**Background**

Small workshops and machine builders run compressors that start too often, because the pipework stores almost no air. They need a horizontal compressed air receiver tank that lies on a floor or machine frame between the compressor and its loads, and lets water and oil settle out. The maker is a pressure vessel shop. It would build about 1,500 a year, in batches among other lengths of the same diameter.

**Goals**

- Deliver at least 180 L of free air as the pressure falls from 10 to 8 bar.
- Work at 10 bar and pass a water test at 15 bar without yielding.
- When set level and drained, keep back no more than 20 mL of liquid.
- Weigh no more than 42 kg empty, so that two people can place it.
- Cost no more than €160 to make, painted.

**Constraints**

- Space: 1,050 mm long, 450 mm wide and 510 mm high, without the installer's fittings.
- Pipework: a 2 NPT line in at one end and out at the other, on the tank's long axis, and a 3/8 NPT drain at the lowest point. Threads to ASME B1.20.1. At least 45 mm must stay free below the drain's mouth.
- The tank is sold bare, with these three ports only. The installer adds the safety valve, gauge and drain cock.
- It is held down by M12 bolts, in holes drilled to suit, and must take 250 Nm of tightening torque at either end port.
- Pressure walls to ASME VIII, with 0.5 mm for corrosion and no radiography of the seams.
- Damp indoor air; service from -10 to 100 °C.
- The shop's lathe and taps cut parallel threads only, and it has no deep-drawing press.

## Design

**How much tank, and in what proportions**

Free air delivered is volume times pressure drop. For 180 L over 2 bar I need 90 L. I aim a little above 100 L, since water collects between drainings.

The space allows a range of diameters. At 340 mm across, a tank that fills the whole 1,050 mm, bosses included, holds only about 85 L. At 440 mm it fits and is shorter, but its heads need thicker plate, as shown below. I settle on 396 mm outside, with 720 mm between the seams. That gives 102 L, so 204 L of free air.

**Walls**

The vessel is pressure vessel steel P355. Ordinary S235JR is impact tested only at 20 °C, and this tank may be under pressure at -10 °C. With 490 MPa tensile strength, ASME VIII allows 490 / 3.5 = 140 MPa.

For the shell, without radiography, a lengthwise seam welded from both sides counts for 0.7. At 10 bar (1 MPa) and a corroded inside radius of 195.5 mm:

t = 1 × 195.5 / (140 × 0.7 - 0.6) = 2.01 mm, and 2.51 mm with corrosion.

For compressed air the code also sets a least wall of 2.5 mm plus corrosion, so the shell is 3 mm. Using 4 mm throughout would be simpler to buy, but adds nearly 7 kg and takes the tank to 44 kg, over the limit.

Flat ends would be the cheapest to cut. At 390 mm across they need about 19 mm of plate, or 18 kg each, and the mass limit rules them out. Hemispheres carry pressure best, but are about twice as deep to form. I choose torispherical heads with an inside crown radius of 396 mm and an inside knuckle radius of 40 mm. The knuckle governs. Its shape factor is 1.53, a seamless head without radiography counts for 0.85, and the code caps the stress in such a head at 138 MPa:

t = 1 × 396.5 × 1.53 / (2 × 138 × 0.85 - 0.2) = 2.6 mm, and 3.1 mm with corrosion.

So 3 mm fails even before forming. At 4 mm, forming may thin the knuckle by a fifth, to 3.2 mm. A 440 mm head of the same proportions needs about 3.4 mm, which is why the wider tank loses.

With no drawing press, the heads are spun from discs in many light passes. The tool serves every length of tank in this diameter, which helps the cost. Spun cold, a knuckle strained by 75 × 4 / 42 = 7% and thinned by over a tenth needs heat treatment under the code; the order of assembly lacks that step and must gain it.

**Closing a tank that nobody can reach into**

Once the second head is on, the only ways in are the ports, so the girth seams must be welded from outside. A plain butt joint has an unsupported root that can't be dressed. A loose backing ring is another piece to roll and fit. Instead I joggle each head's rim inward, so that the head brings its own backing.

The lip goes 11 mm into the shell. It has about 0.2 mm of play a side at its root and tapers by 5° to 1 mm at its tip, so it finds its way in and then centres the head. The shell's end stops on the joggle's ramp, which leaves a groove 9 mm wide and 3 mm deep at the shell's end. Submerged arc fills it as the tank turns.

Pressure pushes each head off with 1 MPa × π × 195² = 119 kN. Over the shell's section of 3,700 mm² that is 32 MPa, about half the hoop stress.

The price is a small dam at each end. The lip's tip stands about 4 mm above the bottom of the head's skirt and holds back an estimated 7 mL.

**Ports**

The shop can't cut taper threads, so all three bosses are bought weld fittings of forged steel, already tapped. This saves cutting three threads a tank, though the shop must buy two NPT taps to chase them after welding.

The end bosses are 76 mm across and stand 17 mm high. Each has a 9 mm pilot that passes through the head and leaves 5 mm inside for a second weld. The 68 mm hole takes about 68 × 1.7 = 116 mm² of needed section from the crown. The boss wall is 8 mm thick, and its first 8 mm of height gives back about 128 mm².

The drain boss decides how dry the tank runs. If its pilot stood only 1 mm proud inside, a pool 1 mm deep along the shell would hold nearly 19 mL, and with the two heads that breaks the 20 mL limit. So the pilot is 3 mm long, equal to the wall, and its inside weld is dressed flush. The boss is only 9 mm high, to save room underneath.

**Standing on a thin shell**

The shell's underside is 60 mm above the floor, which puts the drain's mouth at 51 mm. Full of water, the tank puts about 690 N on each of two feet.

An 8 mm web welded straight to a 3 mm shell would load it along a narrow line. A pad between them, 45 mm wide and 3 mm thick, spreads that load.

A foot could be a separate sole and web welded together. One bend in a single plate saves that weld, so each foot is an L of 8 mm mild steel S235, laser-cut and folded to a 10 mm inside radius. The soles point toward the heads, which puts the bolts within 48 mm of the seam centres, where a spanner reaches them from the ends.

One M12 bolt a foot is enough for the torque alone. A torque of 250 Nm gives each foot 125 Nm, and about the edge of a 120 mm sole the bolt pulls 125 / 0.06 = 2.1 kN. With a lever of 57 mm from the bolt to the middle of the web, the stress is 2,083 × 57 / (120 × 8² / 6) = 93 MPa. In 6 mm plate it would be 165 MPa, over the 157 MPa that I allow (yield over 1.5).

**Order of assembly**

1. Roll the shell, weld its seam and dress the seam flush inside at both ends.
2. Weld in the drain boss, outside and inside, while the shell is open.
3. Weld an end boss into each head from both sides.
4. Press the heads home, tack them and weld both girth seams.
5. Weld on the pads, then the feet, in a jig that keeps the soles level. Fitted earlier, they would be in the way as the tank turns.
6. Chase the threads, water test at 15 bar, drain and dry.
7. Mask the threads and powder coat the outside.

The bosses are welded with plugs in their threads, which limits distortion before the chasing.

**Check against the brief**

- Free air: met, 204 L for 180 L.
- Working pressure, with corrosion and no radiography: met by calculation in the shell, not yet shown in the heads. The shell needs 2.51 mm for the pressure, and its 3 mm just equals the code's least wall with corrosion, so its plate may run at most 6% under. The knuckle needs 3.1 mm, but 3.2 mm assumes full 4 mm plate and a fifth of thinning, so each batch of heads must be gauged there, and spun from thicker plate if it falls short.
- Water test: to be tested. Hoop stress in the shell is 1.5 × 196.5 / 3 = 98 MPa, and a knuckle thinned to 3.2 mm sees 1.5 × 396 × 1.53 / 6.4 = 142 MPa, against a yield of about 355 MPa.
- Liquid kept back: about 14 mL by estimate; to be tested.
- Mass: met, 37 kg of 42 kg.
- Space: met, at 951 × 399 × 458 mm over bosses and weld beads, of 1,050 × 450 × 510 mm.
- Ports: met. Between their chamfers the threads are 24.5 mm and 10.5 mm long, for effective threads of 19.2 mm and 10.4 mm, so the drain has almost nothing over.
- Room below the drain: met, 51 mm for 45 mm.
- Hold-down and torque: the feet pass by calculation under the torque alone, at 93 MPa, with 14 mm holes for the M12 bolts. A single wrench also pulls the tank sideways or up, which adds to this, most of all on the nearer foot. That sum must be done before release, and the plate thickened if it passes 157 MPa; the feet and the thin shell around the pads are also to be tested at 250 Nm.
- Temperature: to be confirmed by impact tests at -10 °C for the plate, the bosses and the welds. At 100 °C tensile strength still sets the allowed stress, so the wall sums stand.
- Damp air: the powder coat covers the outside, but each pad's 4 mm vent is open and must be sealed after welding.
- Cost: not costed; it must be priced at 1,500 a year against the €160 limit before release. The bought bosses, shared heads, single-bend feet and unradiographed seams all serve it.

Some weak spots remain. The safety valve has no port of its own, so it must go on a tee at one end, with no shut-off valve between it and the tank. The drain cock needs a street elbow and a pipe out to the side. The inside is bare steel, protected only by its corrosion allowance and daily draining, and can be inspected only through the ports.

design.py (build123d, millimetres) builds the pieces and their assembly, and ends with product, the parts list, where each made piece names the folder of its shop programs. Its other words: joins: how the copies of a body hold; order: each copy with the way it comes from, and how far; in_place: wound, tied or threaded where it sits; carries: the load of its use; yearly: how many are made in a year; spec: the ratings, loads, sizes and flows of such a product; fills: oil, gas, sand, potting or vacuum in a vessel, not drawn.

FILE: design.py
"""Horizontal compressed air receiver, 100 L at 10 bar: a welded steel vessel on two saddle feet.

It is sold bare: safety valve, gauge and drain cock belong to the installer's pipework.
"""
from math import acos, asin, cos, degrees, sin, sqrt

from build123d import *


TANK_D = 396
SEAM_PITCH = 720
AXIS_HEIGHT = 258
WALL = 3
HEAD_WALL = 4  # the knuckle needs 3.1, so spinning may thin it by a fifth
WORKING_BAR = 10
OUTER_R = TANK_D / 2
INNER_R = OUTER_R - WALL

# Girth seams: each head's rim is joggled to a lip, which centres it in the shell and backs the weld all round
BEAD_WIDTH, BEAD_HEIGHT = 12, 1.5
GROOVE = 9  # from the shell's end, which stops on the joggle's ramp, to the top of that ramp
JOGGLE_R = 2 * HEAD_WALL  # inside both of its bends
LIP_LENGTH, LIP_PLAY, LIP_TAPER = 10, 0.2, 5  # the taper leads the lip into the shell
JOGGLE_ANGLE = degrees(acos(1 - (WALL + LIP_PLAY) / (2 * JOGGLE_R + HEAD_WALL)))
SHELL_LENGTH = SEAM_PITCH - GROOVE

# Torispherical heads, DIN 28011 (inside radii D and D / 10); each has the middle of its seam on z = 0
CROWN_R = TANK_D + HEAD_WALL
KNUCKLE_R = 40 + HEAD_WALL
SKIRT = 21
CROWN_ANGLE = asin((OUTER_R - KNUCKLE_R) / (CROWN_R - KNUCKLE_R))
CROWN_CENTRE = SKIRT - (CROWN_R - KNUCKLE_R) * cos(CROWN_ANGLE)
HEAD_X = SEAM_PITCH / 2

# Bosses: stock weld fittings with a pilot, taper tapped to ASME B1.20.1; each has its shoulder on z = 0
NPT_TAPER = 1 / 16  # on the diameter; a port's size is its major diameter at the mouth
BOSS_EDGE = 1
PILOT_PLAY, PILOT_EDGE = 1, 0.5

# End ports, 2-11.5 NPT; the right one mirrors the left
BOSS_D, BOSS_HEIGHT = 76, 17
BOSS_HOLE, BOSS_PILOT = 68, 9  # the pilot stands through the head, for the weld inside
PORT_D, PORT_PITCH = 60.09, 25.4 / 11.5
BOSS_X = HEAD_X + CROWN_CENTRE + sqrt(CROWN_R**2 - (BOSS_HOLE / 2) ** 2)

# Drain port, 3/8-18 NPT, at the middle of the bottom line; it is flat, so that a street elbow goes in under it
DRAIN_D, DRAIN_HEIGHT, DRAIN_HOLE = 32, 9, 25
DRAIN_PORT_D, DRAIN_PITCH = 17.06, 25.4 / 18

# Saddle pads
PAD_WIDTH, PAD_THICK, PAD_WRAP, PAD_CORNER = 45, 3, 84, 4
VENT_D, VENT_OFFSET = 4, 14  # lets the air out from under the pad while it is welded
PAD_R = OUTER_R + PAD_THICK

# Feet: the tank stands on them, and in use one M12 bolt holds each down; each has its heel on x = 0
FOOT_X = 251
PLATE = 8
BEND_R = 10  # opened out so that the plate doesn't crack
SOLE_WIDTH, SOLE_LENGTH = 76, 120
WEB_STRAIGHT, WEB_WRAP, WEB_TIP = 30, 78, 8
BOLT_HOLE, BOLT_EDGE = 14, 15


def make_shell():
    # Rolled along X; its lengthwise butt weld lies on the far side, dressed flush where the lips go in
    with BuildPart() as shell:
        with BuildSketch(Plane.YZ):
            Circle(OUTER_R)
            Circle(INNER_R, mode=Mode.SUBTRACT)
        extrude(amount=SHELL_LENGTH / 2, both=True)
        with BuildSketch():
            Circle(DRAIN_HOLE / 2)
        extrude(amount=-OUTER_R, mode=Mode.SUBTRACT)
    return shell.part


def head_line(inset):
    """Crown, knuckle, skirt, joggle and lip as (r, z), so far inside the head's outer face."""
    dish_angle = degrees(CROWN_ANGLE)
    with BuildLine() as line:
        crown = JernArc((0, CROWN_CENTRE + CROWN_R - inset), (1, 0), CROWN_R - inset, -dish_angle)
        knuckle = JernArc(crown @ 1, crown % 1, KNUCKLE_R - inset, dish_angle - 90)
        skirt = Line(knuckle @ 1, (OUTER_R - inset, GROOVE / 2))
        crest = JernArc(skirt @ 1, skirt % 1, JOGGLE_R + HEAD_WALL - inset, -JOGGLE_ANGLE)
        ramp = JernArc(crest @ 1, crest % 1, JOGGLE_R + inset, JOGGLE_ANGLE - LIP_TAPER)
        PolarLine(ramp @ 1, LIP_LENGTH, -90 - LIP_TAPER)
    return line.wire()


def make_head():
    # Its lip holds back a spoonful of water, on the thick skirt and clear of the weld's root
    outside, inside = head_line(0), head_line(HEAD_WALL)
    with BuildPart() as head:
        with BuildSketch(Plane.XZ):
            with BuildLine():
                add([outside, inside])
                Line(outside @ 0, inside @ 0)
                Line(outside @ 1, inside @ 1)
            make_face()
        revolve(axis=Axis.Z)
        Hole(BOSS_HOLE / 2)
    return head.part


def make_girth_weld():
    """The filler wire as it lies once melted: it fills the groove over the joggle and stands proud as a bead."""
    with BuildPart() as weld:
        with BuildSketch(Plane.XZ):
            with BuildLine():
                cap = SagittaArc((OUTER_R, BEAD_WIDTH / 2), (OUTER_R, -BEAD_WIDTH / 2), BEAD_HEIGHT)
                Line(cap @ 0, cap @ 1)
            make_face()
            with Locations((OUTER_R, 0)):
                Rectangle(WALL, GROOVE, align=(Align.MAX, Align.CENTER))
        revolve(axis=Axis.Z)
        add(make_head(), mode=Mode.SUBTRACT)
    return weld.part


def boss(diameter, height, hole, pilot, port):
    """A weld fitting, tapped right through, whose pilot stands in a hole of the wall."""
    with BuildPart() as fitting:
        with BuildSketch(Plane.XZ) as section:
            pilot_r = (hole - PILOT_PLAY) / 2
            small_end = port - NPT_TAPER * (height + pilot)
            Polygon((small_end / 2, -pilot), (pilot_r, -pilot), (pilot_r, 0), (diameter / 2, 0),
                    (diameter / 2, height), (port / 2, height), align=None)
            chamfer(section.vertices().group_by(Axis.Y)[-1], BOSS_EDGE)
            chamfer(section.vertices().group_by(Axis.Y)[0], PILOT_EDGE)
        revolve(axis=Axis.Z)
    return fitting.part


def make_end_boss():
    return boss(BOSS_D, BOSS_HEIGHT, BOSS_HOLE, BOSS_PILOT, PORT_D)


def make_drain_boss():
    # Ends level with the inside of the shell, so that the shell drains dry
    return boss(DRAIN_D, DRAIN_HEIGHT, DRAIN_HOLE, WALL, DRAIN_PORT_D)


def make_saddle_pad():
    """Spreads the load of the web over the thin shell; its origin is on the tank's axis."""
    with BuildPart() as pad:
        with BuildSketch(Plane.XY.rotated((-90 - PAD_WRAP / 2, 0, 0))):
            with Locations((0, OUTER_R + PAD_THICK / 2)):
                Rectangle(PAD_WIDTH, PAD_THICK)
        revolve(axis=Axis.X, revolution_arc=PAD_WRAP)
        fillet(pad.edges().group_by(SortBy.LENGTH)[0], PAD_CORNER)
        with Locations((VENT_OFFSET, 0, 0)):
            Hole(VENT_D / 2)
    return pad.part


def web_outline():
    """The web above its straight part, as (y, z): it flares out to cradle the pad."""
    tip = Vector(0, AXIS_HEIGHT) + Vector(0, -PAD_R - WEB_TIP).rotate(Axis.Z, WEB_WRAP / 2)
    with BuildSketch() as web:
        Polygon((0, WEB_STRAIGHT), (SOLE_LENGTH / 2, WEB_STRAIGHT), tip, (0, AXIS_HEIGHT), align=None)
        mirror(about=Plane.YZ)
        with Locations((0, AXIS_HEIGHT)):
            Circle(PAD_R, mode=Mode.SUBTRACT)
    return web.sketch


def make_foot():
    with BuildPart() as foot:
        with BuildSketch(Plane.XZ) as section:
            Rectangle(SOLE_WIDTH, PLATE, align=Align.MIN)
            Rectangle(PLATE, WEB_STRAIGHT, align=Align.MIN)
            fillet(section.vertices().sort_by_distance((PLATE, PLATE))[0], BEND_R)
            fillet(section.vertices().sort_by_distance((0, 0))[0], BEND_R + PLATE)
        extrude(amount=SOLE_LENGTH / 2, both=True)
        with BuildSketch(Plane.YZ):
            add(web_outline())
        extrude(amount=PLATE)
        with Locations((SOLE_WIDTH - BOLT_EDGE, 0, PLATE)):
            Hole(BOLT_HOLE / 2)
    return foot.part


SIDES = (-1, 1)  # copy 1 is at the left end, copy 2 at the right

if __name__ == "__main__":
    head, weld = make_head(), make_girth_weld()
    end_boss, pad, foot = make_end_boss(), make_saddle_pad(), make_foot()
    assembly = Compound(children=[
        Location((0, 0, AXIS_HEIGHT)) * make_shell(),  # Shell-1
        *[Location((s * HEAD_X, 0, AXIS_HEIGHT), (0, s * 90, 0)) * head for s in SIDES],  # Head
        *[Location((s * HEAD_X, 0, AXIS_HEIGHT), (0, s * 90, 0)) * weld for s in SIDES],  # Girth weld
        *[Location((s * BOSS_X, 0, AXIS_HEIGHT), (0, s * 90, 0)) * end_boss for s in SIDES],  # End boss
        Location((0, 0, AXIS_HEIGHT - OUTER_R), (180, 0, 0)) * make_drain_boss(),  # Drain boss-1
        *[Location((s * (FOOT_X + PLATE / 2), 0, AXIS_HEIGHT), (0, 0, 90 + s * 90)) * pad for s in SIDES],  # Saddle pad
        *[Location((s * FOOT_X, 0, 0), (0, 0, 90 - s * 90)) * foot for s in SIDES],  # Foot
    ])

VESSEL_STEEL = "pressure vessel steel P355"
FOOT_STEEL = "mild steel S235"
BOSS_STEEL = "mild steel S235"
CREAM = "#f1edda paint"  # a baked powder coat, on the outside only
PORT_X = BOSS_X + BOSS_HEIGHT
product = {
    "name": "Horizontal compressed air receiver, 100 L, 10 bar",
    "yearly": 1500,
    "pieces": {
        "Shell": {"folder": "shell", "material": VESSEL_STEEL, "finish": CREAM, "inside": "steel"},
        "Head": {"folder": "head", "material": VESSEL_STEEL, "finish": CREAM, "inside": "steel"},
        # No part off a shelf: the wire is bought on a reel, and this is the weld metal that it leaves
        "Girth weld": {"bought": "welding wire ISO 14171 S2, as deposited", "material": VESSEL_STEEL, "finish": CREAM},
        # The bosses are welded with a plug in the thread, chased with an NPT tap afterwards, and masked for the coat
        "End boss": {"bought": "tank weld spud with pilot, 2 NPT, forged steel A105", "material": BOSS_STEEL, "finish": CREAM,
                     "threads": [{"male": False, "d": PORT_D, "pitch": PORT_PITCH, "from": [0, 0, BOSS_HEIGHT], "to": [0, 0, -BOSS_PILOT]}]},
        "Drain boss": {"bought": "tank weld flange with pilot, 3/8 NPT, forged steel A105", "material": BOSS_STEEL, "finish": CREAM,
                       "threads": [{"male": False, "d": DRAIN_PORT_D, "pitch": DRAIN_PITCH, "from": [0, 0, DRAIN_HEIGHT], "to": [0, 0, -WALL]}]},
        "Saddle pad": {"folder": "saddle_pad", "material": VESSEL_STEEL, "finish": CREAM},
        "Foot": {"folder": "foot", "material": FOOT_STEEL, "finish": CREAM},
    },
    "joins": [
        ["Drain boss-1", "Shell-1", "weld"],  # MAG, all round: a 3 mm fillet outside, and a sealing run inside, dressed flush
        *[join for n in (1, 2) for join in (
            [f"End boss-{n}", f"Head-{n}", "weld"],  # MAG, all round: a 4 mm fillet outside, a 3 mm one inside
            [f"Head-{n}", "Shell-1", "weld"],  # pressed home and tacked, then submerged arc all round, into the lip
            [f"Girth weld-{n}", "Shell-1", "weld"],  # the bead of that run
            [f"Girth weld-{n}", f"Head-{n}", "weld"],
            [f"Saddle pad-{n}", "Shell-1", "weld"],  # MAG, a 3 mm fillet all round
            [f"Foot-{n}", f"Saddle pad-{n}", "weld"],  # MAG, 3 mm fillets on both sides
        )],
    ],
    "order": [
        {"put": ["Shell-1"]},
        {"put": ["Drain boss-1"], "from": [0, 0, -1], "travel": 20},
        *[step for n, s in enumerate(SIDES, 1) for step in (
            {"group": f"end {n}", "steps": [
                {"put": [f"Head-{n}"]},
                {"put": [f"End boss-{n}"], "from": [s, 0, 0], "travel": 20}]},
            {"put": [f"@end {n}"], "from": [s, 0, 0], "travel": 40},
        )],
        {"put": ["Girth weld-1", "Girth weld-2"], "in_place": "poured"},  # laid by the arc as the tank turns
        {"put": ["Saddle pad-1", "Saddle pad-2"], "from": [0, 0, -1], "travel": 80},
        {"put": ["Foot-1", "Foot-2"], "from": [0, 0, -1], "travel": 80},
    ],
    "fills": [{"in": "Shell-1", "of": "compressed air", "litres": 102}],
    "carries": [{"on": ["Shell-1"], "newtons": 1010}],  # the water of the proof test
    "spec": {
        "size": [2 * PORT_X, TANK_D + 2 * BEAD_HEIGHT, AXIS_HEIGHT + OUTER_R + BEAD_HEIGHT],
        "grams": 37000,
        "mates": [["End boss-1", "2 NPT"], ["End boss-2", "2 NPT"], ["Drain boss-1", "3/8 NPT"]],
        "loads": [{"in": copy, "bar": WORKING_BAR} for copy in ("Shell-1", "Head-1", "Head-2")],
        "flows": [
            {"of": "air", "bar": WORKING_BAR, "in": [-BOSS_X, 0, AXIS_HEIGHT], "out": [BOSS_X, 0, AXIS_HEIGHT], "bore": 50},
            {"of": "air", "bar": WORKING_BAR, "in": [-BOSS_X, 0, AXIS_HEIGHT], "out": [0, 0, AXIS_HEIGHT - OUTER_R - DRAIN_HEIGHT / 2], "bore": 10},
        ],
    },
}
